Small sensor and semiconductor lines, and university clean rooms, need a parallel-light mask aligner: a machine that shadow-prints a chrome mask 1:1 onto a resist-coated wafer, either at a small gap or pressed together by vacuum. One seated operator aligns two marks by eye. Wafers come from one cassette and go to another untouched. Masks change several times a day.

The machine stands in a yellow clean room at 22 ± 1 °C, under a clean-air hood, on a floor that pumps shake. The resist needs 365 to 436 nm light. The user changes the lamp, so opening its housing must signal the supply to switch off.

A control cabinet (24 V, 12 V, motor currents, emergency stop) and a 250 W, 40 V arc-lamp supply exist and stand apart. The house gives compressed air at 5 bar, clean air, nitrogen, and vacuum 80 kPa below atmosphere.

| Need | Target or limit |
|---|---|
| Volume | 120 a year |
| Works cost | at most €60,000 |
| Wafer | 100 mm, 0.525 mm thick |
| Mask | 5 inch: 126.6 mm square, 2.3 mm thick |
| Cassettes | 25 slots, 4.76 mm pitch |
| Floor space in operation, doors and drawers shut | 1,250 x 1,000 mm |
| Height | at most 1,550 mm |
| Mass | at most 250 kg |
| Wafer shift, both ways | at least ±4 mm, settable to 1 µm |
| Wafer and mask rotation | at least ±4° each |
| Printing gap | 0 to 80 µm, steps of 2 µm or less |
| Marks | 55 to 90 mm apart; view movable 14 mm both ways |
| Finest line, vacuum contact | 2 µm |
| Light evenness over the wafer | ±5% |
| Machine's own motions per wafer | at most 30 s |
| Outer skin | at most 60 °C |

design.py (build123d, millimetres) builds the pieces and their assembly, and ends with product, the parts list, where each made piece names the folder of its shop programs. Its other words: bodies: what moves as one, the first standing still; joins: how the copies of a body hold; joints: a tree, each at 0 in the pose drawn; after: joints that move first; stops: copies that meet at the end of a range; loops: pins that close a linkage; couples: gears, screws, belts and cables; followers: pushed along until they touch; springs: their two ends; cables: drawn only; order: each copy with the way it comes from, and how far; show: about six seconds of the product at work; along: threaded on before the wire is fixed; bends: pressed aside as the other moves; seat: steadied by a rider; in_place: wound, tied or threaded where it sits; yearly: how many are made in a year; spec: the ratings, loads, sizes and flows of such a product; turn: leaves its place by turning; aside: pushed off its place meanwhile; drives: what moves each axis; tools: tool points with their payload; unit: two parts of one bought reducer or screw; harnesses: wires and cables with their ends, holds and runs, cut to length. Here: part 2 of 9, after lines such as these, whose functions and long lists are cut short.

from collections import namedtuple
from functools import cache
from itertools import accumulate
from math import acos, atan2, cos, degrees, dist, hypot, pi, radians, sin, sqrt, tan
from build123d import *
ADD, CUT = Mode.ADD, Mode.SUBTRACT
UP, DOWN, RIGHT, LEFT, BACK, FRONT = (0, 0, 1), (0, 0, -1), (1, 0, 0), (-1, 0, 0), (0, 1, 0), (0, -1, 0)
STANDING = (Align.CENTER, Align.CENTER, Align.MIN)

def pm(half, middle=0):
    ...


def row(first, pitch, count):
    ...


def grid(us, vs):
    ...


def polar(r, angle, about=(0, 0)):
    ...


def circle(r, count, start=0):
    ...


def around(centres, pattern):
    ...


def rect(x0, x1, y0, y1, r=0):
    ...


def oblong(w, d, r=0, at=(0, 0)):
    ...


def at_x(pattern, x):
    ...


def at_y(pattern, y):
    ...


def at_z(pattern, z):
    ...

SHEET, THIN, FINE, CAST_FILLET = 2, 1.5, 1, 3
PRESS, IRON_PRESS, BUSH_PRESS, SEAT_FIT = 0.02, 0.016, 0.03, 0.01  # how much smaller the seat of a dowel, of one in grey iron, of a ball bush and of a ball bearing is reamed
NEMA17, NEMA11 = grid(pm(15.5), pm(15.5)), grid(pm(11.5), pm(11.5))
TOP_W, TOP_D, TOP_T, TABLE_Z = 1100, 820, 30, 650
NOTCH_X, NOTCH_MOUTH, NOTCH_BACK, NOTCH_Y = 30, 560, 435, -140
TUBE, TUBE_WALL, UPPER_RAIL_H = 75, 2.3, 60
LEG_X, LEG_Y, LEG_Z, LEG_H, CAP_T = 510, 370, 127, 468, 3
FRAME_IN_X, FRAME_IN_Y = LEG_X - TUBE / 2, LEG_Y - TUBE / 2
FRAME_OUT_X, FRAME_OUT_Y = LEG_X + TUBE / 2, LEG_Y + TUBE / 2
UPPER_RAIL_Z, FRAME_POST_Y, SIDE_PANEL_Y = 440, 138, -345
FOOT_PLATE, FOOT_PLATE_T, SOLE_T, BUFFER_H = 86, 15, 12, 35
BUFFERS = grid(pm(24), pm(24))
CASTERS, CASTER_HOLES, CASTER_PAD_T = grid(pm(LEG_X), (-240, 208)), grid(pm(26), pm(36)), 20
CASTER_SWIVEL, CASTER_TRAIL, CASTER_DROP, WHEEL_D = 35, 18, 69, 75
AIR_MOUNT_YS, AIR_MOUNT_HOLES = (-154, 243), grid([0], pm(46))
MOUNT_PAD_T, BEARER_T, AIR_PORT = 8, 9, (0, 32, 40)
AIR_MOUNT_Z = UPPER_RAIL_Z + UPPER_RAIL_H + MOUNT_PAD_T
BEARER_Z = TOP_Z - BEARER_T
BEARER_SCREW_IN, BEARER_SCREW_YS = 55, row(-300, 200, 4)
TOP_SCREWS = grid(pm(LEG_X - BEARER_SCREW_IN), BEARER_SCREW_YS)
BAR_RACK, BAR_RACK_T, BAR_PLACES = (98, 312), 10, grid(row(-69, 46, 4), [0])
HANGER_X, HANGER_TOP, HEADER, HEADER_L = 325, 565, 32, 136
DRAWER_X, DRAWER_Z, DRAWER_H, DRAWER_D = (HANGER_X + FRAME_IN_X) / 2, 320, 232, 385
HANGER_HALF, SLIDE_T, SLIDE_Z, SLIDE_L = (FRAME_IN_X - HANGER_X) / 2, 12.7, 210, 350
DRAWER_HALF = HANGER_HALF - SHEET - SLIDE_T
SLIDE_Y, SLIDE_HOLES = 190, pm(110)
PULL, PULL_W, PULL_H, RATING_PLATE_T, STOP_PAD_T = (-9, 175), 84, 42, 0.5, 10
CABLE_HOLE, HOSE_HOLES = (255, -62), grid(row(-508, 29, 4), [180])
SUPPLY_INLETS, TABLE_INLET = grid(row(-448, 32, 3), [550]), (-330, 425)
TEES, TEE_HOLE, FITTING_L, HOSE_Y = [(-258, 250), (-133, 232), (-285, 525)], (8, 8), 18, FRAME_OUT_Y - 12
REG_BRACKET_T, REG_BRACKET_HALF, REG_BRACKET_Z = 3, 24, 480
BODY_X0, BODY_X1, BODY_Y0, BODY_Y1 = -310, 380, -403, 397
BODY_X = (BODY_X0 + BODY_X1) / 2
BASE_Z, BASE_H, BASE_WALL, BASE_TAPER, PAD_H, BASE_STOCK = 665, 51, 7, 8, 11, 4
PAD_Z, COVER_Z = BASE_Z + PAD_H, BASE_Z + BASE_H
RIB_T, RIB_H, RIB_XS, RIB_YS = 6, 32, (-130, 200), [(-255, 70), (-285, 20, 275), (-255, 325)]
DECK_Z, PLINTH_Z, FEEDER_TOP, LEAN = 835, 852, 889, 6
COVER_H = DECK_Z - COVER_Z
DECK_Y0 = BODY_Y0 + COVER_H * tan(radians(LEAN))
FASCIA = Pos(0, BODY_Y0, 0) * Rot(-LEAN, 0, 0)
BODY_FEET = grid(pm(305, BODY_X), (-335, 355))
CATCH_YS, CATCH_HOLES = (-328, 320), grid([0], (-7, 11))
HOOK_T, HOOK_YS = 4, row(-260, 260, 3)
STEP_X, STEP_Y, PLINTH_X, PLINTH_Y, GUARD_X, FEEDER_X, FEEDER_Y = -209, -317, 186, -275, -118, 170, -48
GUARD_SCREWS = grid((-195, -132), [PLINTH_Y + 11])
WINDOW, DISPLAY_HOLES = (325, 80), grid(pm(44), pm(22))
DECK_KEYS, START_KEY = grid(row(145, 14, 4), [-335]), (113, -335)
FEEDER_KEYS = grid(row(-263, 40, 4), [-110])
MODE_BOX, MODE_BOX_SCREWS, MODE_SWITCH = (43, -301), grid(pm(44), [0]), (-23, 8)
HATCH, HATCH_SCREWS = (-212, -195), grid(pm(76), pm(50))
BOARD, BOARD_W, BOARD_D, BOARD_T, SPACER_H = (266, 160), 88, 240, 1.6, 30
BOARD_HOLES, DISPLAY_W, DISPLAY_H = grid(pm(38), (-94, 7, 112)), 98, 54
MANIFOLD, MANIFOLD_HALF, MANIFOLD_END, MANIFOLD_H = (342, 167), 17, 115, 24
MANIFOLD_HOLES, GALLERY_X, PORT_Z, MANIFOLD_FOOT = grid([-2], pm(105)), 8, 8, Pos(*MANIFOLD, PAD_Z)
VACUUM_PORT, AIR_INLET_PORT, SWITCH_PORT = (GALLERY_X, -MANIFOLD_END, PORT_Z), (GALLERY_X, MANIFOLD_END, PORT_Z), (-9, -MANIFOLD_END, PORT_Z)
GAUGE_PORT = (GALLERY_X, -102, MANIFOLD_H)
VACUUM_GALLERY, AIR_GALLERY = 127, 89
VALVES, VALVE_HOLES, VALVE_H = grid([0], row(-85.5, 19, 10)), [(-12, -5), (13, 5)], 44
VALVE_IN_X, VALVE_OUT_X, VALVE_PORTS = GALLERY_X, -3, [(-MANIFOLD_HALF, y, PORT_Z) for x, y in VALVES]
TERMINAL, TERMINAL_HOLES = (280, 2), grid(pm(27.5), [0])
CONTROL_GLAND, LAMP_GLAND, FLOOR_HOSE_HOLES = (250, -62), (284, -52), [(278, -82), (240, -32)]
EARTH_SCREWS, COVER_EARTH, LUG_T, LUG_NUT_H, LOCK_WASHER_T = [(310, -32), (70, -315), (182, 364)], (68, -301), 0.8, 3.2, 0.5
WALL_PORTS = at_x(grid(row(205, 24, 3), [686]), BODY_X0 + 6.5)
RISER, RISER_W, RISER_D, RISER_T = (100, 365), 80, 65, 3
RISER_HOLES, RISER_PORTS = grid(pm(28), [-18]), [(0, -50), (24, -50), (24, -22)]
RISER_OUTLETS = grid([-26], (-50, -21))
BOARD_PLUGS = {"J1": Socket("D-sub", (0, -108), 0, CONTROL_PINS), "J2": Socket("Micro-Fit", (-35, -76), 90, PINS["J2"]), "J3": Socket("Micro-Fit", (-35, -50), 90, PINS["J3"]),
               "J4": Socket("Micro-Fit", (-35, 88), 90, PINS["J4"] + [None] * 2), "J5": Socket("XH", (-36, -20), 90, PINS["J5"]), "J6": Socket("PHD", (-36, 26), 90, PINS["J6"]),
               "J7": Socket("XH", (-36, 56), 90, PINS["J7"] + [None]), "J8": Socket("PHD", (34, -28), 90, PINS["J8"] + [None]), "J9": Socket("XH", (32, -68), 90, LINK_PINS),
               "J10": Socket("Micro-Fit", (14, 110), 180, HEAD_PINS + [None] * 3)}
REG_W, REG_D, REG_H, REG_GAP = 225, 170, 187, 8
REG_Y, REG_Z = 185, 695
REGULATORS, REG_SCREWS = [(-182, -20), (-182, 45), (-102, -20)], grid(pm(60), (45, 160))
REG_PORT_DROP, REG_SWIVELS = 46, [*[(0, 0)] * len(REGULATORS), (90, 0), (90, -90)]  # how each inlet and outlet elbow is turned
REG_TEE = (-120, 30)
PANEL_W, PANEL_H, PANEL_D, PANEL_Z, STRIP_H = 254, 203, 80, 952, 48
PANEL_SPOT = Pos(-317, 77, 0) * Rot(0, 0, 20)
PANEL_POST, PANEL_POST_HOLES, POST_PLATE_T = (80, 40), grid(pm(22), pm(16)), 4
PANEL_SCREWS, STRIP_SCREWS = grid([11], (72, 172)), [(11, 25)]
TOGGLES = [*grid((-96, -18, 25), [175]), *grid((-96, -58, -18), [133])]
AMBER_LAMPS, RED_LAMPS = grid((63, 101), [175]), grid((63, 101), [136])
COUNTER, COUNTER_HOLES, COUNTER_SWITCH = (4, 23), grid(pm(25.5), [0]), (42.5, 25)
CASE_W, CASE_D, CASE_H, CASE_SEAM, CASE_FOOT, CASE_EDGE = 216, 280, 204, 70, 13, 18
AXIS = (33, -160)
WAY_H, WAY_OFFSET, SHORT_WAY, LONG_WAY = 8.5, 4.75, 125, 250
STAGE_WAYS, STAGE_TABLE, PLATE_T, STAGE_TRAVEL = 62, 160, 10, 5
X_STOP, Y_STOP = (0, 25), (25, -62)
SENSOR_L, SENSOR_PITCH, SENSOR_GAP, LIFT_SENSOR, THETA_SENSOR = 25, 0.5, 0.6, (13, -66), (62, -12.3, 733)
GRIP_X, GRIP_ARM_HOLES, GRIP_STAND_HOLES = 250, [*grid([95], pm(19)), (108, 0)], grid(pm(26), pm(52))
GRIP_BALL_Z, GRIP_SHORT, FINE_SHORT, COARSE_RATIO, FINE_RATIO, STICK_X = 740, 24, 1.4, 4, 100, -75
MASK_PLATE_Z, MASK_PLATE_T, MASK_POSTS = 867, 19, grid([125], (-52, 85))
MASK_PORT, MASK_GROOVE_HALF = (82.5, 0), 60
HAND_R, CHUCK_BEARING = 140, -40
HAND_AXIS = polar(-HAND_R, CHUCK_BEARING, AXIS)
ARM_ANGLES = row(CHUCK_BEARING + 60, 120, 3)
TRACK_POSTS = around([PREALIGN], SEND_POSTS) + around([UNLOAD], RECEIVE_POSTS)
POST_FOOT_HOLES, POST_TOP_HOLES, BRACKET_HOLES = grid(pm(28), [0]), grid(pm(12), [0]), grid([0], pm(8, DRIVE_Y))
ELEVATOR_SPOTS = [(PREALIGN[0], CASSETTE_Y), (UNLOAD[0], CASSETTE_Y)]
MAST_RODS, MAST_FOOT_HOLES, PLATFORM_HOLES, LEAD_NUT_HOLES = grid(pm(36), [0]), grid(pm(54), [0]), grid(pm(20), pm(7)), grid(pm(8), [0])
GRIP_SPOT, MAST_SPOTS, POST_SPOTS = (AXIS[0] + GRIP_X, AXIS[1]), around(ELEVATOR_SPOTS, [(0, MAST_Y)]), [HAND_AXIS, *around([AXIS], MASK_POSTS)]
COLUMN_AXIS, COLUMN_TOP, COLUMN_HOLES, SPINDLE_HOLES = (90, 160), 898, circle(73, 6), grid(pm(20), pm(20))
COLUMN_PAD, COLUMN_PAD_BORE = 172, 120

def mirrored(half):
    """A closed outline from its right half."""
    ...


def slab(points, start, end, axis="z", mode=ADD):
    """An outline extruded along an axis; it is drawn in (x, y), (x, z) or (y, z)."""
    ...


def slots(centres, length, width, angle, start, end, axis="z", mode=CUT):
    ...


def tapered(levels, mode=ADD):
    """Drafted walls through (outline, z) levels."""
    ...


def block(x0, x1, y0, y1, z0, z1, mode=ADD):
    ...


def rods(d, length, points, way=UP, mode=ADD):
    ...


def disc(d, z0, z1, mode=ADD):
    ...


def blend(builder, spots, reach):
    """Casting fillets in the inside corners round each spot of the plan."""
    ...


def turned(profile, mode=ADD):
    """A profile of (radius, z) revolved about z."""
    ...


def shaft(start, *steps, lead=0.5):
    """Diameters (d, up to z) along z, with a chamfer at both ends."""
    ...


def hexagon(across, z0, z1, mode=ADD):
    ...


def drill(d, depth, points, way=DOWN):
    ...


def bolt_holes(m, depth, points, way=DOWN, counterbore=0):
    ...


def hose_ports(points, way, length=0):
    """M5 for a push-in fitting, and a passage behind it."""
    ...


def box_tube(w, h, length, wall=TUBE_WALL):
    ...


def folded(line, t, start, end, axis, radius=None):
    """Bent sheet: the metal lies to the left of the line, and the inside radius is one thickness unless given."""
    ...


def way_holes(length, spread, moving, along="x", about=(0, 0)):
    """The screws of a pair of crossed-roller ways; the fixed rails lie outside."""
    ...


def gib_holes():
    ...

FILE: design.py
@cache
def make_nut(m, across, height):
    with BuildPart() as p:
        hexagon(across, 0, height)
        disc(m, 0, height, CUT)
    return p.part


@cache
def make_anchor_pin(d, length, neck_z):
    """A dowel with a neck for a spring's hook."""
    with BuildPart() as p:
        low, high = pm(d / 6, neck_z)
        shaft(0, (d, low), (0.6 * d, high), (d, length), lead=d / 10)
    return p.part


@cache
def make_lock_washer():
    """DIN 6797 A 4.3, its teeth pressed flat."""
    with BuildPart() as p:
        disc(8, 0, LOCK_WASHER_T)
        disc(4.3, 0, LOCK_WASHER_T, CUT)
        with PolarLocations(4, 8):
            Box(2, 1.2, 2 * LOCK_WASHER_T, mode=CUT)
    return p.part


@cache
def make_ring(bore, outside, width):
    with BuildPart() as p:
        disc(outside, 0, width)
        disc(bore, 0, width, CUT)
    return p.part


@cache
def make_outer_ring(bore, outside, width):
    """A ball bearing's outer ring with its balls and shields."""
    with BuildPart() as p:
        land = outside / 2 - (outside - bore) / 8
        turned([(bore / 2, 0.3), (land, 0.3), (land, 0), (outside / 2, 0), (outside / 2, width), (land, width), (land, width - 0.3), (bore / 2, width - 0.3)])
    return p.part


@cache
def make_swivel_race(ball, outside, width):
    """ISO 12240-1 spherical plain bearing, outer ring."""
    with BuildPart() as p:
        disc(outside, *pm(width / 2))
        Sphere(ball / 2 + 0.02, mode=CUT)
    return p.part


@cache
def make_swivel_ball(bore, ball, width):
    with BuildPart() as p:
        Sphere(ball / 2)
        disc(ball + 2, *pm(width / 2), Mode.INTERSECT)
        disc(bore, *pm(width / 2), CUT)
    return p.part


@cache
def make_fixed_way(length):
    with BuildPart() as p:
        slab([(0.5, 0), (9, 0), (9, 8), (0.5, 8), (0.5, 5.5), (1.6, 4.25), (0.5, 3)], *pm(length / 2), "x")
        holes = at_z(grid(row(-0.4 * length, 0.4 * length, 3), [WAY_OFFSET]), 8)
        drill(3.3, 8, holes)
        drill(5.8, 3.2, holes)
    return p.part


@cache
def make_moving_way(length):
    """The rail with its roller cage."""
    with BuildPart() as p:
        slab([(-9, 0.5), (-0.5, 0.5), (-0.5, 1.92), (1.55, 4.25), (-0.5, 6.58), (-0.5, WAY_H), (-9, WAY_H)], *pm(length / 2), "x")
        drill(4, 8, at_z(grid(row(-0.4 * length, 0.4 * length, 3), [-WAY_OFFSET]), WAY_H))
    return p.part


@cache
def make_stepper17(bore=5):
    """NEMA 17 face at z = 0."""
    with BuildPart() as p:
        block(-21, 21, -21, 21, -34, 0)
        chamfer(p.edges().filter_by(Axis.Z), 3)
        disc(22, 0, 2)
        disc(bore + 0.1, -30, 2, CUT)
        drill(3, 5, at_z(NEMA17, 0))
    return p.part


@cache
def make_stepper11():
    """NEMA 11 face at z = 0."""
    with BuildPart() as p:
        block(-14, 14, -14, 14, -32, 0)
        chamfer(p.edges().filter_by(Axis.Z), 1)
        disc(22, 0, 2)
        disc(5.1, -32, 2, CUT)
        drill(2.5, 5, at_z(NEMA11, 0))
    return p.part


@cache
def make_motor_shaft(d, inside, outside, bore=0):
    with BuildPart() as p:
        shaft(-inside, (d, outside), lead=0.3)
        if bore:
            disc(bore, -inside, outside, CUT)
    return p.part


@cache
def make_toggle():
    with BuildPart() as p:
        for x in row(-4.7, 4.7, 3):
            block(*pm(1, x), -0.4, 0.4, -17, -12)
        block(-6.5, 6.5, -4, 4, -12, -SHEET)
        turned([(0, -SHEET), (3, -SHEET), (3, 5), (2, 5), (2, 4), (1.3, 4), (1.3, 7), (0, 7)])
        tapered([(oblong(2.8, 2.8, 0.8), 7), (oblong(4.4, 2, 0.5), 15)])  # flat paddle
    return p.part


@cache
def make_e_clip():
    with BuildPart() as p:
        disc(7, 0, 0.6)
        disc(3.2, 0, 0.6, CUT)
        block(0, 4, -1.35, 1.35, 0, 0.6, CUT)
    return p.part


@cache
def make_push_fitting():
    with BuildPart() as p:
        shaft(-4, (5, 0), (9.6, FITTING_L), lead=0.3)
        hexagon(10, 0, 7)
        disc(2.5, -4, FITTING_L, CUT)
    return p.part


@cache
def make_push_elbow(d, length):
    """The hose leaves along +x."""
    with BuildPart() as p:
        shaft(-length, (d, 0), (12, 17))
        hexagon(13, 0, 4)
        rods(10, FITTING_L, [(0, 0, 11)], RIGHT)
        disc(2.6, -length, 13, CUT)
        drill(2.5, FITTING_L, [(0, 0, 11)], RIGHT)
    return p.part


@cache
def make_o_ring():
    with BuildPart() as p:
        Torus(6.75, 0.75)
    return p.part


@cache
def make_gland(m, cable):
    with BuildPart() as p:
        wide = min(m - 4, cable + 4) / 2
        turned([(wide, -8), (m / 2, -8), (m / 2, 7), (m / 2 + 2.5, 7), (m / 2 + 2.5, 25, 4), (wide, 25), (cable / 2, 18), (cable / 2, 12), (wide, 8)])
        hexagon(m + 4, 0, 3.5)
        disc(2 * wide, 0, 3.5, CUT)
    return p.part


@cache
def make_home_sensor():
    """Its face is at z = 0."""
    with BuildPart() as p:
        shaft(-SENSOR_L, (5, 0), lead=0.3)
    return p.part


@cache
def make_bulkhead_union():
    """M12 x 1 through the panel, a hose at each end."""
    with BuildPart() as p:
        shaft(-9, (12, 0), (12.5, FITTING_L))
        hexagon(17, 0, 5)
        disc(4, -9, FITTING_L, CUT)
    return p.part


@cache
def make_bulkhead_elbow():
    with BuildPart() as p:
        shaft(-9, (12, 0), (12.5, FITTING_L))
        hexagon(17, 0, 5)
        rods(10, FITTING_L, [(0, 0, 12)], FRONT)
        disc(4, -9, 14, CUT)
        drill(3, FITTING_L, [(0, 0, 12)], FRONT)
    return p.part


@cache
def make_push_tee():
    with BuildPart() as p:
        rods(11, 2 * FITTING_L, [(-FITTING_L, 0, 12)], RIGHT)
        rods(10, FITTING_L, [(0, 0, 12)], BACK)
        slab(rect(-4, 12, -4, 12, 3), 0, 12)
        bolt_holes(3, 20, at_z([TEE_HOLE], 20), counterbore=8)
        drill(4, 2 * FITTING_L, [(-FITTING_L, 0, 12)], RIGHT)
        drill(3.8, FITTING_L, [(0, 0, 12)], BACK)
    return p.part


@cache
def make_tie_mount():
    with BuildPart() as p:
        slab(oblong(28, 28, 2), 0, 1.5)
        tapered([(oblong(14, 14), 1.5), (oblong(10, 10), 5.5)])
        block(-8, 8, -2.6, 2.6, 1.5, 3.5, CUT)
        block(-2.6, 2.6, -8, 8, 1.5, 3.5, CUT)
    return p.part


@cache
def make_key(w, d, h):
    """A snap-in switch or lamp for a cut-out 2 smaller than its bezel."""
    with BuildPart() as p:
        block(*pm(w / 2), *pm(d / 2), 0, 1.5)
        tapered([(oblong(w - 2, d - 2), 1.5), (oblong(w - 3, d - 3), h)])
        neck = w / 2 - 1.05
        slab(mirrored([(neck, -16), (neck, -7), (neck + 0.5, -SHEET), (neck, -SHEET), (neck, 0)]), *pm(d / 2 - 1.05), "y")
    return p.part


# ---------------------------------------------------------------- table
@cache
def make_leg():
    with BuildPart() as p:
        box_tube(TUBE, TUBE, LEG_H)
    return p.part


@cache
def make_side_rail():
    with BuildPart() as p:
        box_tube(TUBE, TUBE, 2 * FRAME_IN_Y)
    return p.part


@cache
def make_upper_side_rail():
    with BuildPart() as p:
        box_tube(TUBE, UPPER_RAIL_H, 2 * FRAME_IN_Y)
    return p.part


@cache
def make_mount_pad():
    with BuildPart() as p:
        slab(oblong(64, 116, 4), 0, MOUNT_PAD_T)
        drill(6, MOUNT_PAD_T, at_z(AIR_MOUNT_HOLES, MOUNT_PAD_T))
    return p.part


@cache
def make_rear_rail():
    with BuildPart() as p:
        box_tube(TUBE, TUBE, 2 * FRAME_IN_X)
    return p.part


@cache
def make_upper_rear_rail():
    with BuildPart() as p:
        box_tube(UPPER_RAIL_H, TUBE, 2 * FRAME_IN_X)
    return p.part


@cache
def make_frame_post():
    with BuildPart() as p:
        box_tube(TUBE, TUBE, UPPER_RAIL_Z - LEG_Z - TUBE)
    return p.part


@cache
def make_drawer_header():
    with BuildPart() as p:
        box_tube(HEADER, HEADER, HEADER_L, SHEET)
    return p.part


@cache
def make_header_cap():
    with BuildPart() as p:
        slab(oblong(HEADER, HEADER, 2 * SHEET), 0, CAP_T)
    return p.part


@cache
def make_regulator_bracket():
    """An isolator pair's regulator hangs in it, knob down"""
    with BuildPart() as p:
        slab(mirrored([(REG_BRACKET_HALF, -REG_BRACKET_HALF, 8), (REG_BRACKET_HALF, REG_BRACKET_HALF)]), 0, REG_BRACKET_T)
        disc(30.5, 0, REG_BRACKET_T, CUT)
    return p.part


@cache
def make_leg_cap():
    with BuildPart() as p:
        slab(oblong(TUBE, TUBE, 2 * TUBE_WALL), 0, CAP_T)
    return p.part


@cache
def make_stop_pad():
    """The top settles on these when the air is off."""
    with BuildPart() as p:
        slab(oblong(66, 66, 4), 0, STOP_PAD_T)
    return p.part


@cache
def make_foot_plate():
    with BuildPart() as p:
        slab(oblong(FOOT_PLATE, FOOT_PLATE, 4), 0, FOOT_PLATE_T)
        drill(8, FOOT_PLATE_T, at_z(BUFFERS, FOOT_PLATE_T))
        disc(20, 0, FOOT_PLATE_T, CUT)
    return p.part


@cache
def make_sole_plate():
    with BuildPart() as p:
        slab(oblong(FOOT_PLATE, FOOT_PLATE, 4), 0, SOLE_T)
        bolt_holes(8, SOLE_T, at_z(BUFFERS, SOLE_T))
        disc(16, 0, SOLE_T, CUT)
    return p.part


@cache
def make_buffer():
    with BuildPart() as p:
        shaft(0, (34, BUFFER_H), (8, BUFFER_H + 13))
        disc(8, 0, 10, CUT)
    return p.part


@cache
def make_levelling_foot():
    with BuildPart() as p:
        turned([(0, 0), (28, 0), (28, 22, 4), (12, 30), (8, 30), (8, 100), (0, 100)])
        hexagon(24, 30, 42)
    return p.part


@cache
def make_caster_pad():
    with BuildPart() as p:
        slab(oblong(90, 115, 4), 0, CASTER_PAD_T)
        drill(8, CASTER_PAD_T, at_z(CASTER_HOLES, CASTER_PAD_T))
    return p.part


@cache
def make_caster_fork():
    with BuildPart() as p:
        with BuildPart(mode=Mode.PRIVATE) as fork:
            slab([(-26, -16), (CASTER_TRAIL - 9, -CASTER_DROP - 9, 6), (CASTER_TRAIL + 11, -CASTER_DROP - 9, 6), (30, -16)], -19, 19, "y")
            block(-40, 60, -16, 16, -100, -20, CUT)
            rods(10, 44, [(CASTER_TRAIL, -22, -CASTER_DROP)], BACK)
        slab(oblong(70, 90, 8), -4, 0)
        disc(62, -17, -4)
        add(fork.part, rotation=(0, 0, CASTER_SWIVEL))
        bolt_holes(8, 4, at_z(CASTER_HOLES, 0))
    return p.part


@cache
def make_caster_wheel():
    with BuildPart() as p:
        turned([(5.05, -15.5), (12, -15.5), (12, -10), (26, -10), (26, -14), (WHEEL_D / 2, -14, 7), (WHEEL_D / 2, 14, 7), (26, 14), (26, 10), (12, 10), (12, 15.5), (5.05, 15.5)])
    return p.part


@cache
def make_side_panel():
    """The notches give a view of the air mounts."""
    with BuildPart() as p:
        block(0, THIN, SIDE_PANEL_Y, FRAME_OUT_Y, 0, LEG_H)
        slots(grid(AIR_MOUNT_YS, [LEG_H]), 70, 36, 90, 0, THIN, "x")
    return p.part


@cache
def make_rear_panel():
    with BuildPart() as p:
        block(*pm(FRAME_OUT_X - 8), 0, THIN, 0, LEG_H)
        with Locations((0, 0, -LEG_Z)):
            drill(12.5, THIN, at_y([*SUPPLY_INLETS, TABLE_INLET], 0), BACK)
            bolt_holes(3, THIN, at_y(around(TEES, [TEE_HOLE]), 0), BACK)
    return p.part


@cache
def make_bar_rack():
    with BuildPart() as p:
        slab(rect(-92, 92, -22, 50, 4), 0, BAR_RACK_T)
        drill(16, BAR_RACK_T, at_z(BAR_PLACES, BAR_RACK_T))
    return p.part


@cache
def make_carrying_bar():
    with BuildPart() as p:
        shaft(-20, (16, 0), (27, 282), lead=1.5)
    return p.part


@cache
def make_air_mount():
    with BuildPart() as p:
        height = BEARER_Z - AIR_MOUNT_Z
        slab(oblong(62, 110, 10), 0, 4)
        turned([(0, 4), (32, 4), (32, 60), (36, 64, 4), (36, 96, 4), (30, 100), (30, height), (8, height), (8, height + 7), (0, height + 7)])
        turned([(0, 8), (28, 8), (28, 90), (0, 90)], CUT)
        drill(5, 6, [AIR_PORT], FRONT)
        bolt_holes(6, 4, at_z(AIR_MOUNT_HOLES, 4))
    return p.part


@cache
def make_right_bearer():
    """It lies on the isolators' pistons, whose spigots place it."""
    with BuildPart() as p:
        slab(rect(-70, 25, -395, 395, 4), 0, BEARER_T)
        drill(16.5, BEARER_T, at_z(grid([0], AIR_MOUNT_YS), BEARER_T))
        holes = at_z(grid([-BEARER_SCREW_IN], BEARER_SCREW_YS), 0)
        bolt_holes(5, BEARER_T, holes, UP)
        with Locations(*holes):
            Cone(5, 2.5, 2.5, align=STANDING, mode=CUT)
    return p.part


@cache
def make_left_bearer():
    with BuildPart() as p:
        add(mirror(make_right_bearer(), Plane.YZ, mode=Mode.PRIVATE))
        drill(10, BEARER_T, at_z(around([(LEG_X, 0)], HOSE_HOLES[:2]), BEARER_T))
        slots(around([(LEG_X + 10, 0)], HOSE_HOLES[2:3]), 30, 10, 0, 0, BEARER_T)
    return p.part


@cache
def make_table_top():
    with BuildPart() as p:
        x, y = TOP_W / 2, TOP_D / 2
        mouth, back = pm(NOTCH_MOUTH / 2, NOTCH_X), pm(NOTCH_BACK / 2, NOTCH_X)
        slab([(-x, -y, 3), (mouth[0], -y, 3), (back[0], NOTCH_Y, 12), (back[1], NOTCH_Y, 12), (mouth[1], -y, 3), (x, -y, 3), (x, y, 3), (-x, y, 3)], 0, TOP_T)
        drill(3.5, 23, at_z(TOP_SCREWS, 0), UP)
        drill(96, TOP_T, at_z([CABLE_HOLE], TOP_T))
        drill(10, TOP_T, at_z(HOSE_HOLES, TOP_T))
    return p.part


@cache
def make_drawer_hanger():
    with BuildPart() as p:
        top = HANGER_TOP - DRAWER_Z
        folded([(HANGER_HALF, top - 100), (HANGER_HALF, top), (-HANGER_HALF, top), (-HANGER_HALF, top - 62)], SHEET, 0, DRAWER_D, "y")
        bolt_holes(4, 2 * HANGER_HALF, [(HANGER_HALF, SLIDE_Y + y, SLIDE_Z) for y in SLIDE_HOLES], LEFT)
    return p.part


@cache
def make_rating_plate():
    with BuildPart() as p:
        slab(oblong(130, 36, 2), -RATING_PLATE_T, 0, "x")
    return p.part


@cache
def make_slide_channel():
    with BuildPart() as p:
        slab(rect(0, 11, -17.5, 17.5), *pm(SLIDE_L / 2), "y")
        slab([(4.5, -14), (9, -14), (9, -10), (11, -10), (11, 10), (9, 10), (9, 14), (4.5, 14)], *pm(SLIDE_L / 2), "y", CUT)
        drill(4, 4.5, at_x(grid(SLIDE_HOLES, [0]), 0), RIGHT)
    return p.part


@cache
def make_slide_runner():
    with BuildPart() as p:
        slab([(4.6, -13.9), (8.9, -13.9), (8.9, -9.5), (SLIDE_T, -9.5), (SLIDE_T, 9.5), (8.9, 9.5), (8.9, 13.9), (4.6, 13.9)], *pm(SLIDE_L / 2), "y")
        drill(4, 6, at_x(grid(SLIDE_HOLES, [0]), SLIDE_T), LEFT)
    return p.part


@cache
def make_drawer_box():
    with BuildPart() as p:
        folded([(-DRAWER_HALF, DRAWER_H), (-DRAWER_HALF, 0), (DRAWER_HALF - THIN, 0)], THIN, 0, DRAWER_D, "y")
        bolt_holes(4, THIN, [(-DRAWER_HALF, SLIDE_Y + y, SLIDE_Z) for y in SLIDE_HOLES], RIGHT)
    return p.part


@cache
def make_drawer_side():
    with BuildPart() as p:
        block(-THIN, 0, 0, DRAWER_D, 0, DRAWER_H)
        bolt_holes(4, THIN, [(0, SLIDE_Y + y, SLIDE_Z) for y in SLIDE_HOLES], LEFT)
    return p.part


@cache
def make_drawer_back():
    with BuildPart() as p:
        slab(rect(*pm(DRAWER_HALF), 0, DRAWER_H, 3), 0, THIN, "y")
    return p.part


@cache
def make_drawer_front():
    with BuildPart() as p:
        slab(rect(-HANGER_HALF, HANGER_HALF + 5, -4, 243, 4), -SHEET, 0, "y")
        slab(oblong(PULL_W - 10, PULL_H - 10, at=PULL), -SHEET, 0, "y", CUT)
    return p.part


@cache
def make_drawer_pull():
    with BuildPart() as p:
        slab(oblong(PULL_W, PULL_H, 2), 0, 2)
        neck = PULL_W / 2 - 5.05
        slab(mirrored([(neck, -14), (neck, -7), (neck + 0.5, -SHEET), (neck, -SHEET), (neck, 0)]), *pm(PULL_H / 2 - 5.05), "y")
        slab(oblong(68, 22, 7, (0, 2)), -12.5, 2, mode=CUT)
    return p.part


@cache
def make_wafer_dish():
    with BuildPart() as p:
        turned([(0, 0), (33, 0), (33, 8), (35, 8), (35, 18, 2), (0, 18)])
    return p.part


# ---------------------------------------------------------------- base and cover
def body_outline(inset, r):
    return rect(BODY_X0 + inset, BODY_X1 - inset, BODY_Y0 + inset, BODY_Y1 - inset, r)


def cast_pad(w, d, at):
    """A drafted pad with the fillet at its root, on a patch of the floor."""
    with BuildPart(mode=Mode.PRIVATE) as p:
        slab(oblong(w + 12, d + 12, 9, at), BASE_WALL - 2, BASE_WALL)
        drafted(oblong(w + 6, d + 6, 6, at), BASE_WALL - 1, PAD_H + BASE_STOCK, 20)
        fillet(p.edges(Select.NEW), CAST_FILLET)
    return p.part


def cast_boss(d, at):
    """The column's boss is a ring."""
    low, top, skirt, bore = BASE_WALL - 2, PAD_H + BASE_STOCK, d / 2 + 6, COLUMN_PAD_BORE / 2
    middle = [(bore, top), (bore - 8, BASE_WALL, CAST_FILLET), (bore - 12, BASE_WALL), (bore - 12, low)] if d == COLUMN_PAD else [(0, top), (0, low)]
    with BuildPart(mode=Mode.PRIVATE) as p:
        turned([(skirt, low), (skirt, BASE_WALL), (d / 2 + 2.5, BASE_WALL, CAST_FILLET), (d / 2, top), *middle])
    return Pos(*at) * p.part


def bay_outline(x0, x1, y0, y1):
    """A room between ribs; None stands for the outer wall."""
    inset = BASE_WALL + 5
    walls = BODY_X0 + inset, BODY_X1 - inset, BODY_Y0 + inset, BODY_Y1 - inset
    return rect(*[wall if at is None else at + side * RIB_T / 2 for at, wall, side in zip((x0, x1, y0, y1), walls, (1, -1, 1, -1))], 8)


def drafted(points, root, tip, angle, radius=0, mode=ADD):
    """A cast pad or pocket, which narrows from its outline at the height of its root to its rounded tip."""
    with BuildPart(mode=Mode.PRIVATE) as p:
        slab(points, *sorted((root, tip)))
        draft(p.faces().filter_by(Axis.Z, reverse=True), Plane.XY.offset(root), angle if tip > root else -angle)
        if radius:
            fillet(p.edges().group_by(Axis.Z)[-1 if tip > root else 0], radius)
    add(p.part, mode=mode)


BASE_PADS = [*[(134, 26, at) for at in around([AXIS], grid([0], pm(STAGE_WAYS + 7)))], *[(80, 29, at) for at in around([GRIP_SPOT], grid([0], pm(47.5)))],
             (88, 70, (274, -57)), (36, 2 * MANIFOLD_END, MANIFOLD), (62, 24, TERMINAL), (RISER_W + 4, 34, (RISER[0], RISER[1] - 15)),
             *[(74, 22, at) for at in TRACK_POSTS], *[(126, 44, at) for at in MAST_SPOTS]]
BASE_BOSSES = [(COLUMN_PAD, COLUMN_AXIS), *[(32, at) for at in POST_SPOTS + BODY_FEET], *[(14, at) for at in around([BOARD], BOARD_HOLES) + around([AXIS], [X_STOP]) + EARTH_SCREWS[1:]]]
BASE_TAPS = {3: way_holes(SHORT_WAY, STAGE_WAYS, False, "x", AXIS) + around([AXIS], gib_holes()) + around([BOARD], BOARD_HOLES) + around([TERMINAL], TERMINAL_HOLES),
             4: EARTH_SCREWS,
             5: around([GRIP_SPOT], GRIP_STAND_HOLES) + around(TRACK_POSTS, POST_FOOT_HOLES) + around(MAST_SPOTS, MAST_FOOT_HOLES) + around([MANIFOLD], MANIFOLD_HOLES) + around([RISER], RISER_HOLES),
             8: around([COLUMN_AXIS], COLUMN_HOLES) + BODY_FEET, 16: [LAMP_GLAND], 20: [CONTROL_GLAND]}
BASE_CATCH_HOLES = {way: at_x(grid(CATCH_YS, [BASE_H + CATCH_HOLES[0][1]]), x) for x, way in ((BODY_X0, RIGHT), (BODY_X1, LEFT))}
BASE_PORTS = [(x, y, z - BASE_Z) for x, y, z in WALL_PORTS]


@cache
def base_casting():
    """A ribbed tray, with stock on its pads."""
    with BuildPart() as p:
        tapered([(body_outline(BASE_TAPER, 4), 0), (body_outline(0, 4), BASE_H)])
        tapered([(body_outline(BASE_WALL + 3, 8), RIB_H), (body_outline(BASE_WALL, 8), BASE_H)], CUT)
        for x0, x1, ys in zip((None, *RIB_XS), (*RIB_XS, None), RIB_YS):
            for y0, y1 in zip((None, *ys), (*ys, None)):
                drafted(bay_outline(x0, x1, y0, y1), RIB_H, BASE_WALL, 1.5, 3, CUT)
        # Knee recess
        with BuildPart(mode=Mode.PRIVATE) as hump:
            block(*pm(225, BODY_X), -350, -340, 1, BASE_WALL)
            tapered([(rect(*pm(227, BODY_X), BODY_Y0 + 10, -346), 1), (rect(*pm(219, BODY_X), BODY_Y0 + 3, -356), 48)])
            blend(hump, [(BODY_X, -347)], 3)
        add(hump.part)
        with BuildPart(mode=Mode.PRIVATE) as recess:
            tapered([(rect(*pm(220, BODY_X), BODY_Y0 - 10, -353, 6), 0), (rect(*pm(212, BODY_X), BODY_Y0 - 10, -362, 6), 41)])
            fillet(recess.edges().group_by(Axis.Z)[-1], CAST_FILLET)
        add(recess.part, mode=CUT)
        # Pads, bosses and lugs
        add([cast_pad(*pad) for pad in BASE_PADS])
        add([cast_boss(*boss) for boss in BASE_BOSSES])
        for x, side in ((BODY_X0, 1), (BODY_X1, -1)):
            for y in CATCH_YS:
                slab([(x, BASE_H), (x, BASE_H - 14), (x + 9 * side, BASE_WALL - 1), (x + 19 * side, BASE_WALL - 1), (x + 16 * side, BASE_H)], *pm(15, y), "y")
        x, ys = BODY_X0, [y for x, y, z in BASE_PORTS]
        slab([(x + 6, 36), (x + 10, BASE_WALL - 1), (x + 18, BASE_WALL - 1), (x + 13, 36)], ys[0] - 14, ys[-1] + 14, "y")
    return p.part


@cache
def make_base():
    with BuildPart() as p:
        add(base_casting())
        for w, d, at in BASE_PADS + [(d, d, at) for d, at in BASE_BOSSES]:
            block(*pm(w / 2 + 2, at[0]), *pm(d / 2 + 2, at[1]), PAD_H, PAD_H + BASE_STOCK, CUT)
        for m, spots in BASE_TAPS.items():
            drill(m, PAD_H, at_z(spots, PAD_H))
        drill(6 - PRESS, PAD_H, at_z(around([AXIS], [X_STOP]), PAD_H))
        bolt_holes(8, PAD_H, at_z(POST_SPOTS, PAD_H))
        drill(10, PAD_H, at_z(FLOOR_HOSE_HOLES, PAD_H))
        for way, holes in BASE_CATCH_HOLES.items():
            drill(4, 11, holes, way)
        drill(21, 8, BASE_PORTS, LEFT)
        drill(12, 12, BASE_PORTS, RIGHT)
    return p.part


@cache
def make_body_foot():
    with BuildPart() as p:
        shaft(0, (56, BASE_Z - TABLE_Z), (8, BASE_Z - TABLE_Z + 10), lead=1)
    return p.part


@cache
def make_deck():
    with BuildPart() as p:
        folded([(BODY_Y1, 0), (BODY_Y1, COVER_H), (DECK_Y0, COVER_H), polar(SHEET * tan(radians(LEAN)), 90 - LEAN, (BODY_Y0, 0))], SHEET, BODY_X0 + SHEET, BODY_X1 - SHEET, "x", 4)
        top = COVER_H - SHEET, COVER_H
        slab([(-296, -270, 6), (176, -270, 6), (176, -56, 6), (162, -56, 6), (162, 382, 6), (-296, 382, 6)], *top, mode=CUT)
        drill(58, SHEET, [(AXIS[0] + GRIP_X, AXIS[1], COVER_H)])
        drill(28, SHEET, [(AXIS[0] + GRIP_X + STICK_X, AXIS[1], COVER_H)])
        for at in [*DECK_KEYS, START_KEY]:
            slab(oblong(11, 16, at=at), *top, mode=CUT)
        bolt_holes(3, SHEET, at_z(around([MODE_BOX], MODE_BOX_SCREWS), COVER_H))
        drill(16, SHEET, at_z([MODE_BOX], COVER_H))
        drill(4, SHEET, at_z([COVER_EARTH], COVER_H))
        with Locations(FASCIA):
            block(*pm(35, WINDOW[0]), -1, 3, *pm(17, WINDOW[1]), CUT)
            drill(4.2, SHEET, at_y(around([WINDOW], DISPLAY_HOLES), 0), BACK)
    return p.part


@cache
def make_right_side():
    with BuildPart() as p:
        slab([(BODY_Y0, 0), (BODY_Y1, 0), (BODY_Y1, COVER_H, 6), (DECK_Y0, COVER_H, 6)], 0, SHEET, "x")
        drill(4, SHEET, [(0, y, CATCH_HOLES[1][1]) for y in CATCH_YS], RIGHT)
    return p.part


@cache
def make_side_hook():
    """Three on the right side lock into three under the deck. With its catches off, the side slides back and bares boards and valves"""
    with BuildPart() as p:
        slab([(10, 10.5), (10, 24), (-10, 24, 2), (-10, -10, 2), (-2.5, -10), (-0.3, -4), (-0.3, 10.5)], 0, HOOK_T)
    return p.part


@cache
def make_post_plate():
    """It stiffens the feeder hood under the instrument panel"""
    with BuildPart() as p:
        slab(rect(BODY_X0 + SHEET, -195, 98, 200, 4), 0, POST_PLATE_T)
        with Locations(PANEL_SPOT):
            bolt_holes(5, POST_PLATE_T, at_z(around([PANEL_POST], PANEL_POST_HOLES), POST_PLATE_T))
            drill(25, POST_PLATE_T, at_z([PANEL_POST], POST_PLATE_T))
    return p.part


@cache
def make_left_side():
    with BuildPart() as p:
        top = FEEDER_TOP - COVER_Z
        slab([(BODY_Y0, 0), (BODY_Y1, 0), (BODY_Y1, COVER_H, 5), (BODY_Y1 - 7, COVER_H), (BODY_Y1 - 7, top, 4), (STEP_Y, top, 4), (STEP_Y, COVER_H), (DECK_Y0, COVER_H, 6)], 0, SHEET, "x")
        drill(4, SHEET, [(0, y, CATCH_HOLES[1][1]) for y in CATCH_YS], RIGHT)
        bolt_holes(4, SHEET, at_x(around([(REG_Y, REG_Z - COVER_Z)], REG_SCREWS), 0), RIGHT)
    return p.part


@cache
def make_feeder_hood():
    with BuildPart() as p:
        h, x0, y1, bend = FEEDER_TOP - DECK_Z, BODY_X0 + SHEET, BODY_Y1 - 7, 2 * SHEET
        top = h - SHEET, h
        slab([(x0, STEP_Y + bend), (STEP_X - bend, STEP_Y + bend), (STEP_X - bend, PLINTH_Y + 2), (GUARD_X, PLINTH_Y + 2), (GUARD_X, FEEDER_Y, 2),
              (FEEDER_X - bend, FEEDER_Y), (FEEDER_X - bend, y1 - bend), (x0, y1 - bend)], *top)
        folded([(STEP_Y + 10, h), (STEP_Y, h), (STEP_Y, 0)], SHEET, x0, STEP_X - bend, "x")
        folded([(y1, 0), (y1, h), (y1 - 10, h)], SHEET, x0, FEEDER_X - bend, "x")
        folded([(STEP_X, 0), (STEP_X, h), (STEP_X - 10, h)], SHEET, STEP_Y + bend, PLINTH_Y, "y")
        folded([(FEEDER_X, 0), (FEEDER_X, h), (FEEDER_X - 10, h)], SHEET, FEEDER_Y, y1 - bend, "y")
        # Ears that close the corners
        block(STEP_X - bend, STEP_X, STEP_Y, STEP_Y + SHEET, 0, h - bend - 1)
        block(FEEDER_X - bend, FEEDER_X, y1 - SHEET, y1, 0, h - bend - 1)
        for at in FEEDER_KEYS:
            slab(oblong(30, 18, at=at), *top, mode=CUT)
        for x, y in ELEVATOR_SPOTS:
            slab(rect(*pm(64, x), y - 56, y + 62, 6), *top, mode=CUT)
        slab(oblong(136, 104, 6, HATCH), *top, mode=CUT)
        drill(3, SHEET, at_z(around([HATCH], HATCH_SCREWS), h))
        drill(136, SHEET, at_z([COLUMN_AXIS], h))
        slab(oblong(RISER_W + 3, RISER_D + 3, 1, (RISER[0], RISER[1] - RISER_D / 2)), *top, mode=CUT)
        with Locations(PANEL_SPOT):
            bolt_holes(5, SHEET, at_z(around([PANEL_POST], PANEL_POST_HOLES), h))
            drill(25, SHEET, at_z([PANEL_POST], h))
    return p.part


@cache
def make_hatch():
    with BuildPart() as p:
        slab(oblong(164, 116, 4), 0, FINE)
        bolt_holes(3, FINE, at_z(HATCH_SCREWS, FINE))
    return p.part


@cache
def make_plinth():
    with BuildPart() as p:
        h, bend = PLINTH_Z - DECK_Z, 2 * SHEET
        slab([(STEP_X, PLINTH_Y + bend), (PLINTH_X - bend, PLINTH_Y + bend), (PLINTH_X - bend, FEEDER_Y), (AXIS[0] + 80, FEEDER_Y), (AXIS[0] + 80, AXIS[1] - 80, 75), (STEP_X, AXIS[1] - 80)], h - SHEET, h)
        folded([(PLINTH_Y + 10, h), (PLINTH_Y, h), (PLINTH_Y, 0)], SHEET, STEP_X, PLINTH_X - bend, "x")
        folded([(PLINTH_X, 0), (PLINTH_X, h), (PLINTH_X - 10, h)], SHEET, PLINTH_Y + bend, FEEDER_Y, "y")
        block(PLINTH_X - bend, PLINTH_X, PLINTH_Y, PLINTH_Y + SHEET, 0, h - bend - 1)
        drill(31, SHEET, at_z(around([AXIS], MASK_POSTS), h))
        drill(110, SHEET, at_z([polar(HAND_R, ARM_ANGLES[2], HAND_AXIS)], h))  # the cover lifts past the parked hand
        drill(40, SHEET, at_z(around([AXIS], [MASK_PORT]), h))
        bolt_holes(3, SHEET, at_z(GUARD_SCREWS, h))
    return p.part


@cache
def make_hand_guard():
    with BuildPart() as p:
        folded([(0, FEEDER_TOP - PLINTH_Z - 3), (0, 0), (18, 0)], SHEET, 0.5, GUARD_X - STEP_X, "x")
        drill(3, SHEET, at_z(around([(-STEP_X, -PLINTH_Y)], GUARD_SCREWS), SHEET))
    return p.part


@cache
def make_cover_catch():
    with BuildPart() as p:
        slab(rect(-15, 15, -13, 17, 3), 0, SHEET, "x")
        bolt_holes(4, SHEET, at_x(CATCH_HOLES, 0), RIGHT)
    return p.part


@cache
def make_display_window():
    with BuildPart() as p:
        slab(oblong(100, 59, 1), -SHEET, 0, "y")
    return p.part


@cache
def make_display_board():
    with BuildPart() as p:
        slab(oblong(DISPLAY_W, DISPLAY_H, 2), 0, BOARD_T)
        drill(3.2, BOARD_T, at_z(DISPLAY_HOLES, BOARD_T))
    return p.part


@cache
def make_mode_box():
    with BuildPart() as p:
        slab(oblong(100, 38, 3), 0, 18)
        chamfer(p.edges().group_by(Axis.Z)[-1], 1)
        slab(oblong(78, 34, 4.5), 0, 15, mode=CUT)
        drill(3, 10, at_z(MODE_BOX_SCREWS, 0), UP)
        drill(6.2, 3, at_y([MODE_SWITCH], -19), BACK)
    return p.part


@cache
def make_interface_board():
    with BuildPart() as p:
        slab(oblong(BOARD_W, BOARD_D, 2), 0, BOARD_T)
        drill(3.2, BOARD_T, at_z(BOARD_HOLES + around([BOARD_PLUGS["J1"].at], grid(pm(31.75), [0])), BOARD_T))
    return p.part


@cache
def make_board_spacer():
    with BuildPart() as p:
        hexagon(5.5, 0, SPACER_H)
        disc(3, -6, 0)
        drill(3, 7, [(0, 0, SPACER_H)])
    return p.part


@cache
def make_manifold():
    """One gallery takes vacuum to the six front valves, the other air to the four rear ones; each outlet leaves on the left."""
    with BuildPart() as p:
        block(*pm(MANIFOLD_HALF), *pm(MANIFOLD_END), 0, MANIFOLD_H)
        bolt_holes(5, MANIFOLD_H, at_z(MANIFOLD_HOLES, MANIFOLD_H), counterbore=7)
        drill(3, 9, at_z(around(VALVES, VALVE_HOLES), MANIFOLD_H))
        drill(4.2, VACUUM_GALLERY, [VACUUM_PORT], BACK)
        drill(4.2, AIR_GALLERY, [AIR_INLET_PORT], FRONT)
        drill(2, MANIFOLD_H - PORT_Z, at_z(around(VALVES, grid((VALVE_IN_X, VALVE_OUT_X), [0])), MANIFOLD_H))
        for ports, way, length in (([VACUUM_PORT], BACK, 0), ([AIR_INLET_PORT], FRONT, 0), (VALVE_PORTS, RIGHT, 16), ([GAUGE_PORT], DOWN, 16), ([SWITCH_PORT], BACK, 29)):
            hose_ports(ports, way, length)
    return p.part


@cache
def make_vacuum_switch():
    """It tells that a wafer lies tight on the chuck."""
    with BuildPart() as p:
        shaft(-4, (5, 0), (11, 24), lead=0.3)
        hexagon(12, 0, 5)
    return p.part


@cache
def make_air_coupler():
    """Six push-in ports on one gallery; its hose leaves at z = 0."""
    with BuildPart() as p:
        shaft(-96, (46, -12), (16, 0), lead=2)
        ports = at_y(grid(pm(10), row(-80, 26, 3)), -14)
        rods(14, 13, ports, FRONT)
        drill(6, 13, ports, FRONT)
    return p.part


@cache
def make_riser():
    """Its top lies flush in the feeder hood; the lines to the head part there, so that the cover lifts off."""
    with BuildPart() as p:
        h = FEEDER_TOP - PAD_Z
        folded([(-30, 0), (0, 0), (0, h), (-RISER_D, h)], RISER_T, *pm(RISER_W / 2), "x")
        bolt_holes(5, RISER_T, at_z(RISER_HOLES, RISER_T))
        drill(12.5, RISER_T, at_z(RISER_PORTS, h))
        drill(16.3, RISER_T, at_z(RISER_OUTLETS, h))
    return p.part


@cache
def make_outlet():
    """A panel socket for a round plug."""
    with BuildPart() as p:
        shaft(-14, (16, 0), (22, 3), (17, 16))
        turned(rect(6, 7.5, 6, 16), CUT)
    return p.part

@cache
def make_control_plug():
    """A 50-way rack-and-panel plug in its hood; the cable leaves at z = 0."""
    with BuildPart() as p:
        slab(mirrored([(45, -78), (45, -34, 4), (16, -12, 3), (16, 0)]), -15, 15, "y")
        slab(oblong(98, 34, 3), -84, -78)
        slab(oblong(80, 22, 3), -100, -84)
        slab(oblong(76, 18, 2), -100, -88, mode=CUT)
    return p.part


@cache
def make_lamp_plug():
    with BuildPart() as p:
        shaft(-66, (30, -46), (26, -16), (19, 0), lead=1)
        disc(25, -66, -54, CUT)
    return p.part


@cache
def make_lamp_terminal():
    """A four-way barrier strip."""
    with BuildPart() as p:
        block(-32, 32, -11, 11, 0, 10)
        for x in row(-22, 11, 5):
            block(*pm(0.8, x), -11, 11, 10, 18)
        bolt_holes(3, 10, at_z(TERMINAL_HOLES, 10))
    return p.part


@cache
def make_valve():
    """Energised, it joins the outlet to the gallery; at rest, to the M5 port on its top."""
    with BuildPart() as p:
        block(-16, 16, -8, 8, 0, 14)
        slab(oblong(17, 15, 2), 14, VALVE_H)
        bolt_holes(3, 14, at_z(VALVE_HOLES, 14))
        drill(5, 5, [(0, 0, VALVE_H)])
    return p.part


# ---------------------------------------------------------------- regulator box, instrument panel, accessory case
@cache
def make_regulator_box():
    with BuildPart() as p:
        folded([(REG_D / 2 - THIN, REG_H), (-REG_D / 2, REG_H), (-REG_D / 2, 0)], THIN, SHEET - REG_W, -SHEET, "x")
        drill(30.5, THIN, at_z(REGULATORS, REG_H))
    return p.part


@cache
def make_regulator_box_rear():
    with BuildPart() as p:
        block(SHEET - REG_W, -SHEET, -THIN, 0, 0, REG_H)
        bolt_holes(3, THIN, at_y(around([REG_TEE], [TEE_HOLE]), 0), FRONT)
    return p.part


@cache
def make_regulator_box_end():
    with BuildPart() as p:
        slab([(-REG_D / 2, 0), (REG_D / 2, 0), (REG_D / 2, REG_H), (-REG_D / 2, REG_H, 3)], -SHEET, 0, "x")
    return p.part


@cache
def make_regulator_box_back():
    with BuildPart() as p:
        add(make_regulator_box_end())
        drill(4, SHEET, at_x(REG_SCREWS, 0), LEFT)
    return p.part


@cache
def make_regulator():
    """The shoulder at z = 0 bears under the panel; G1/8 inlet on the left, outlet on the right."""
    with BuildPart() as p:
        slab(oblong(40, 40, 6), -62, -22)
        shaft(-22, (38, 0), (30, 8))
        disc(8.1, -15, 8, CUT)
        disc(12.1, -15.05, -11.95, CUT)
        drill(9.7, 10, [(-20, 0, -REG_PORT_DROP)], RIGHT)
        drill(9.7, 10, [(20, 0, -REG_PORT_DROP)], LEFT)
    return p.part


@cache
def make_regulator_knob():
    with BuildPart() as p:
        turned([(0, -15), (6, -15), (6, -12), (4, -12), (4, 20), (14, 22), (14, 31, 2), (0, 31)])
        drill(5, 12, at_z(circle(15, 8), 31))
    return p.part


@cache
def make_panel_post():
    with BuildPart() as p:
        h = PANEL_Z - FEEDER_TOP
        slab(oblong(60, 46, 4), 0, h)
        disc(25, 0, h, CUT)
        drill(5, 14, at_z(PANEL_POST_HOLES, h))
        drill(5, 14, at_z(PANEL_POST_HOLES, 0), UP)
    return p.part


@cache
def make_panel_box():
    """A tray that opens to the front; its bright rim frames the faces."""
    with BuildPart() as p:
        x, bend = PANEL_W / 2, 2 * SHEET
        folded([(x, 0), (x, PANEL_D), (-x, PANEL_D), (-x, 0)], SHEET, bend, PANEL_H - bend, "z")
        folded([(0, 0), (PANEL_D, 0), (PANEL_D, PANEL_H), (0, PANEL_H)], SHEET, bend - x, x - bend, "x")
        for side in (-1, 1):
            block(side * x, side * (x - SHEET), 0, PANEL_D - bend - 1, 0, PANEL_H)
        for z in (0, PANEL_H - SHEET):
            block(*pm(x - SHEET - 0.5), 0, PANEL_D - bend - 1, z, z + SHEET)
        bolt_holes(3, PANEL_W, at_x(PANEL_SCREWS + STRIP_SCREWS, x), LEFT)
        bolt_holes(5, SHEET, at_z(around([PANEL_POST], PANEL_POST_HOLES), SHEET))
        drill(25, SHEET, at_z([PANEL_POST], SHEET))
    return p.part


def panel_channel(z0, z1, screws):
    x = PANEL_W / 2 - SHEET
    folded([(-x, 18), (-x, 0), (x, 0), (x, 18)], SHEET, z0, z1, "z")
    drill(3, 2 * x, at_x(screws, x), LEFT)


@cache
def make_panel_face():
    with BuildPart() as p:
        panel_channel(STRIP_H + 0.5, PANEL_H - SHEET - 0.2, PANEL_SCREWS)
        drill(6.2, SHEET, at_y(TOGGLES, 0), BACK)
        for at in AMBER_LAMPS + RED_LAMPS:
            slab(oblong(16, 16, at=at), 0, SHEET, "y", CUT)
    return p.part


@cache
def make_counter_strip():
    with BuildPart() as p:
        panel_channel(SHEET, STRIP_H, STRIP_SCREWS)
        slab(oblong(37, 26, at=COUNTER), 0, SHEET, "y", CUT)
        drill(3, SHEET, at_y(around([COUNTER], COUNTER_HOLES), 0), BACK)
        drill(6.2, SHEET, at_y([COUNTER_SWITCH], 0), BACK)
    return p.part


@cache
def make_counter():
    """Bezel, raised front with its window, reset button and lock slider."""
    with BuildPart() as p:
        block(-18, 18, -12.5, 12.5, -50, 0)
        slab(oblong(60, 32, 1.2), 0, 2)
        tapered([(oblong(36, 28, 1.2, (0, -2)), 2), (oblong(34, 26.5, 1, (0, -2)), 8)])
        tapered([(oblong(21.5, 7), 7), (oblong(23.5, 9), 8)], CUT)
        block(-10.75, 10.75, -3.5, 3.5, 2, 7, CUT)
        bolt_holes(3, 2, at_z(COUNTER_HOLES, 2))
        drill(4.4, 2, [(-13.5, 7, 8)])
        rods(3.8, 5.5, [(-13.5, 7, 6)])
        fillet(p.edges().group_by(Axis.Z)[-1], 0.5)
        block(10.2, 14.2, 5, 8.6, 6.5, 8, CUT)
        block(10.4, 12.6, 5.2, 8.4, 6.5, 9.2)
    return p.part


@cache
def make_counter_wheels():
    with BuildPart() as p:
        block(-10.7, 10.7, -3.45, 3.45, 2, 5.5)
        for x in row(-8.1, 5.4, 4):
            slab([(-3.45, 5.5), (3.45, 5.5), (3.45, 6), (0, 6.9, 8), (-3.45, 6)], *pm(2.2, x), "x")
    return p.part


def case_shell(z0, z1, closed):
    """Panels set 1 back between aluminium edge profiles; closed is the z of the floor or roof."""
    x, y, edge = CASE_W / 2, CASE_D / 2, CASE_EDGE
    block(-x, x, -y, y, z0, z1)
    inward = 1 if closed == z0 else -1
    block(4 - x, x - 4, 4 - y, y - 4, z0 + 4 * inward, z1 + 4 * inward, CUT)
    block(edge - x, x - edge, edge - y, y - edge, closed, closed + inward, CUT)
    for side in (-1, 1):
        block(edge - x, x - edge, side * y, side * (y - 1), z0 + edge, z1 - edge, CUT)
        block(side * x, side * (x - 1), edge - y, y - edge, z0 + edge, z1 - edge, CUT)
    for way in (LEFT, RIGHT, FRONT, BACK):
        rods(5, 1, [(way[0] * x, way[1] * y, closed + inward * edge / 2)], way)  # rivet


@cache
def make_case_tray():
    with BuildPart() as p:
        case_shell(0, CASE_SEAM, 0)
        chamfer(p.faces().sort_by(Axis.Z)[-1].outer_wire().edges(), 1)
    return p.part


@cache
def make_case_lid():
    with BuildPart() as p:
        case_shell(CASE_SEAM, CASE_H, CASE_H)
    return p.part


@cache
def make_case_corner():
    """A three-leaved cap; the case's corner lies at the origin, its inside toward +x, +y, +z."""
    with BuildPart() as p:
        leaf = [(-1.5, -1.5), (38, -1.5), (38, CASE_EDGE, 4), (32, 32, 14), (CASE_EDGE, 38, 4), (-1.5, 38)]
        for axis in "xyz":
            slab(leaf, -1.5, 0, axis)
            slab(rect(CASE_EDGE + 1, 40, CASE_EDGE + 1, 40, 1.5), -1.5, -0.6, axis, CUT)  # sunk gusset
        for point, way in (((-0.6, 26, 26), LEFT), ((26, -0.6, 26), FRONT), ((26, 26, -0.6), DOWN)):
            rods(6, 1.2, [point], way)
    return p.part


@cache
def make_case_brace():
    """Half of the brace that wraps an upright edge at the seam."""
    with BuildPart() as p:
        leaf = [(-1.2, 0.3), (28, 0.3), (28, 19, 8), (8, 9), (-1.2, 7)]
        for axis in "xy":
            slab(leaf, -1.2, 0, axis)
        for point, way in (((-1.2, 20, 8), LEFT), ((20, -1.2, 8), FRONT)):
            rods(5, 1, [point], way)
    return p.part


@cache
def make_case_latch():
    with BuildPart() as p:
        slab(mirrored([(13, -42, 5), (19, -14, 4), (19, -0.5)]), -2, 0, "x")
        slab([(-2, -38), (-2, -2), (-9, -4, 2), (-7, -38)], -9, 9, "y")
        rods(5, 34, [(-4, -17, -14)], BACK)
    return p.part


@cache
def make_case_keeper():
    with BuildPart() as p:
        slab(mirrored([(19, 0.5), (15, 18, 6)]), -2, 0, "x")
        slab([(-2, 2), (-2, 14), (-8, 12, 2), (-8, 2)], -9, 9, "y")
    return p.part
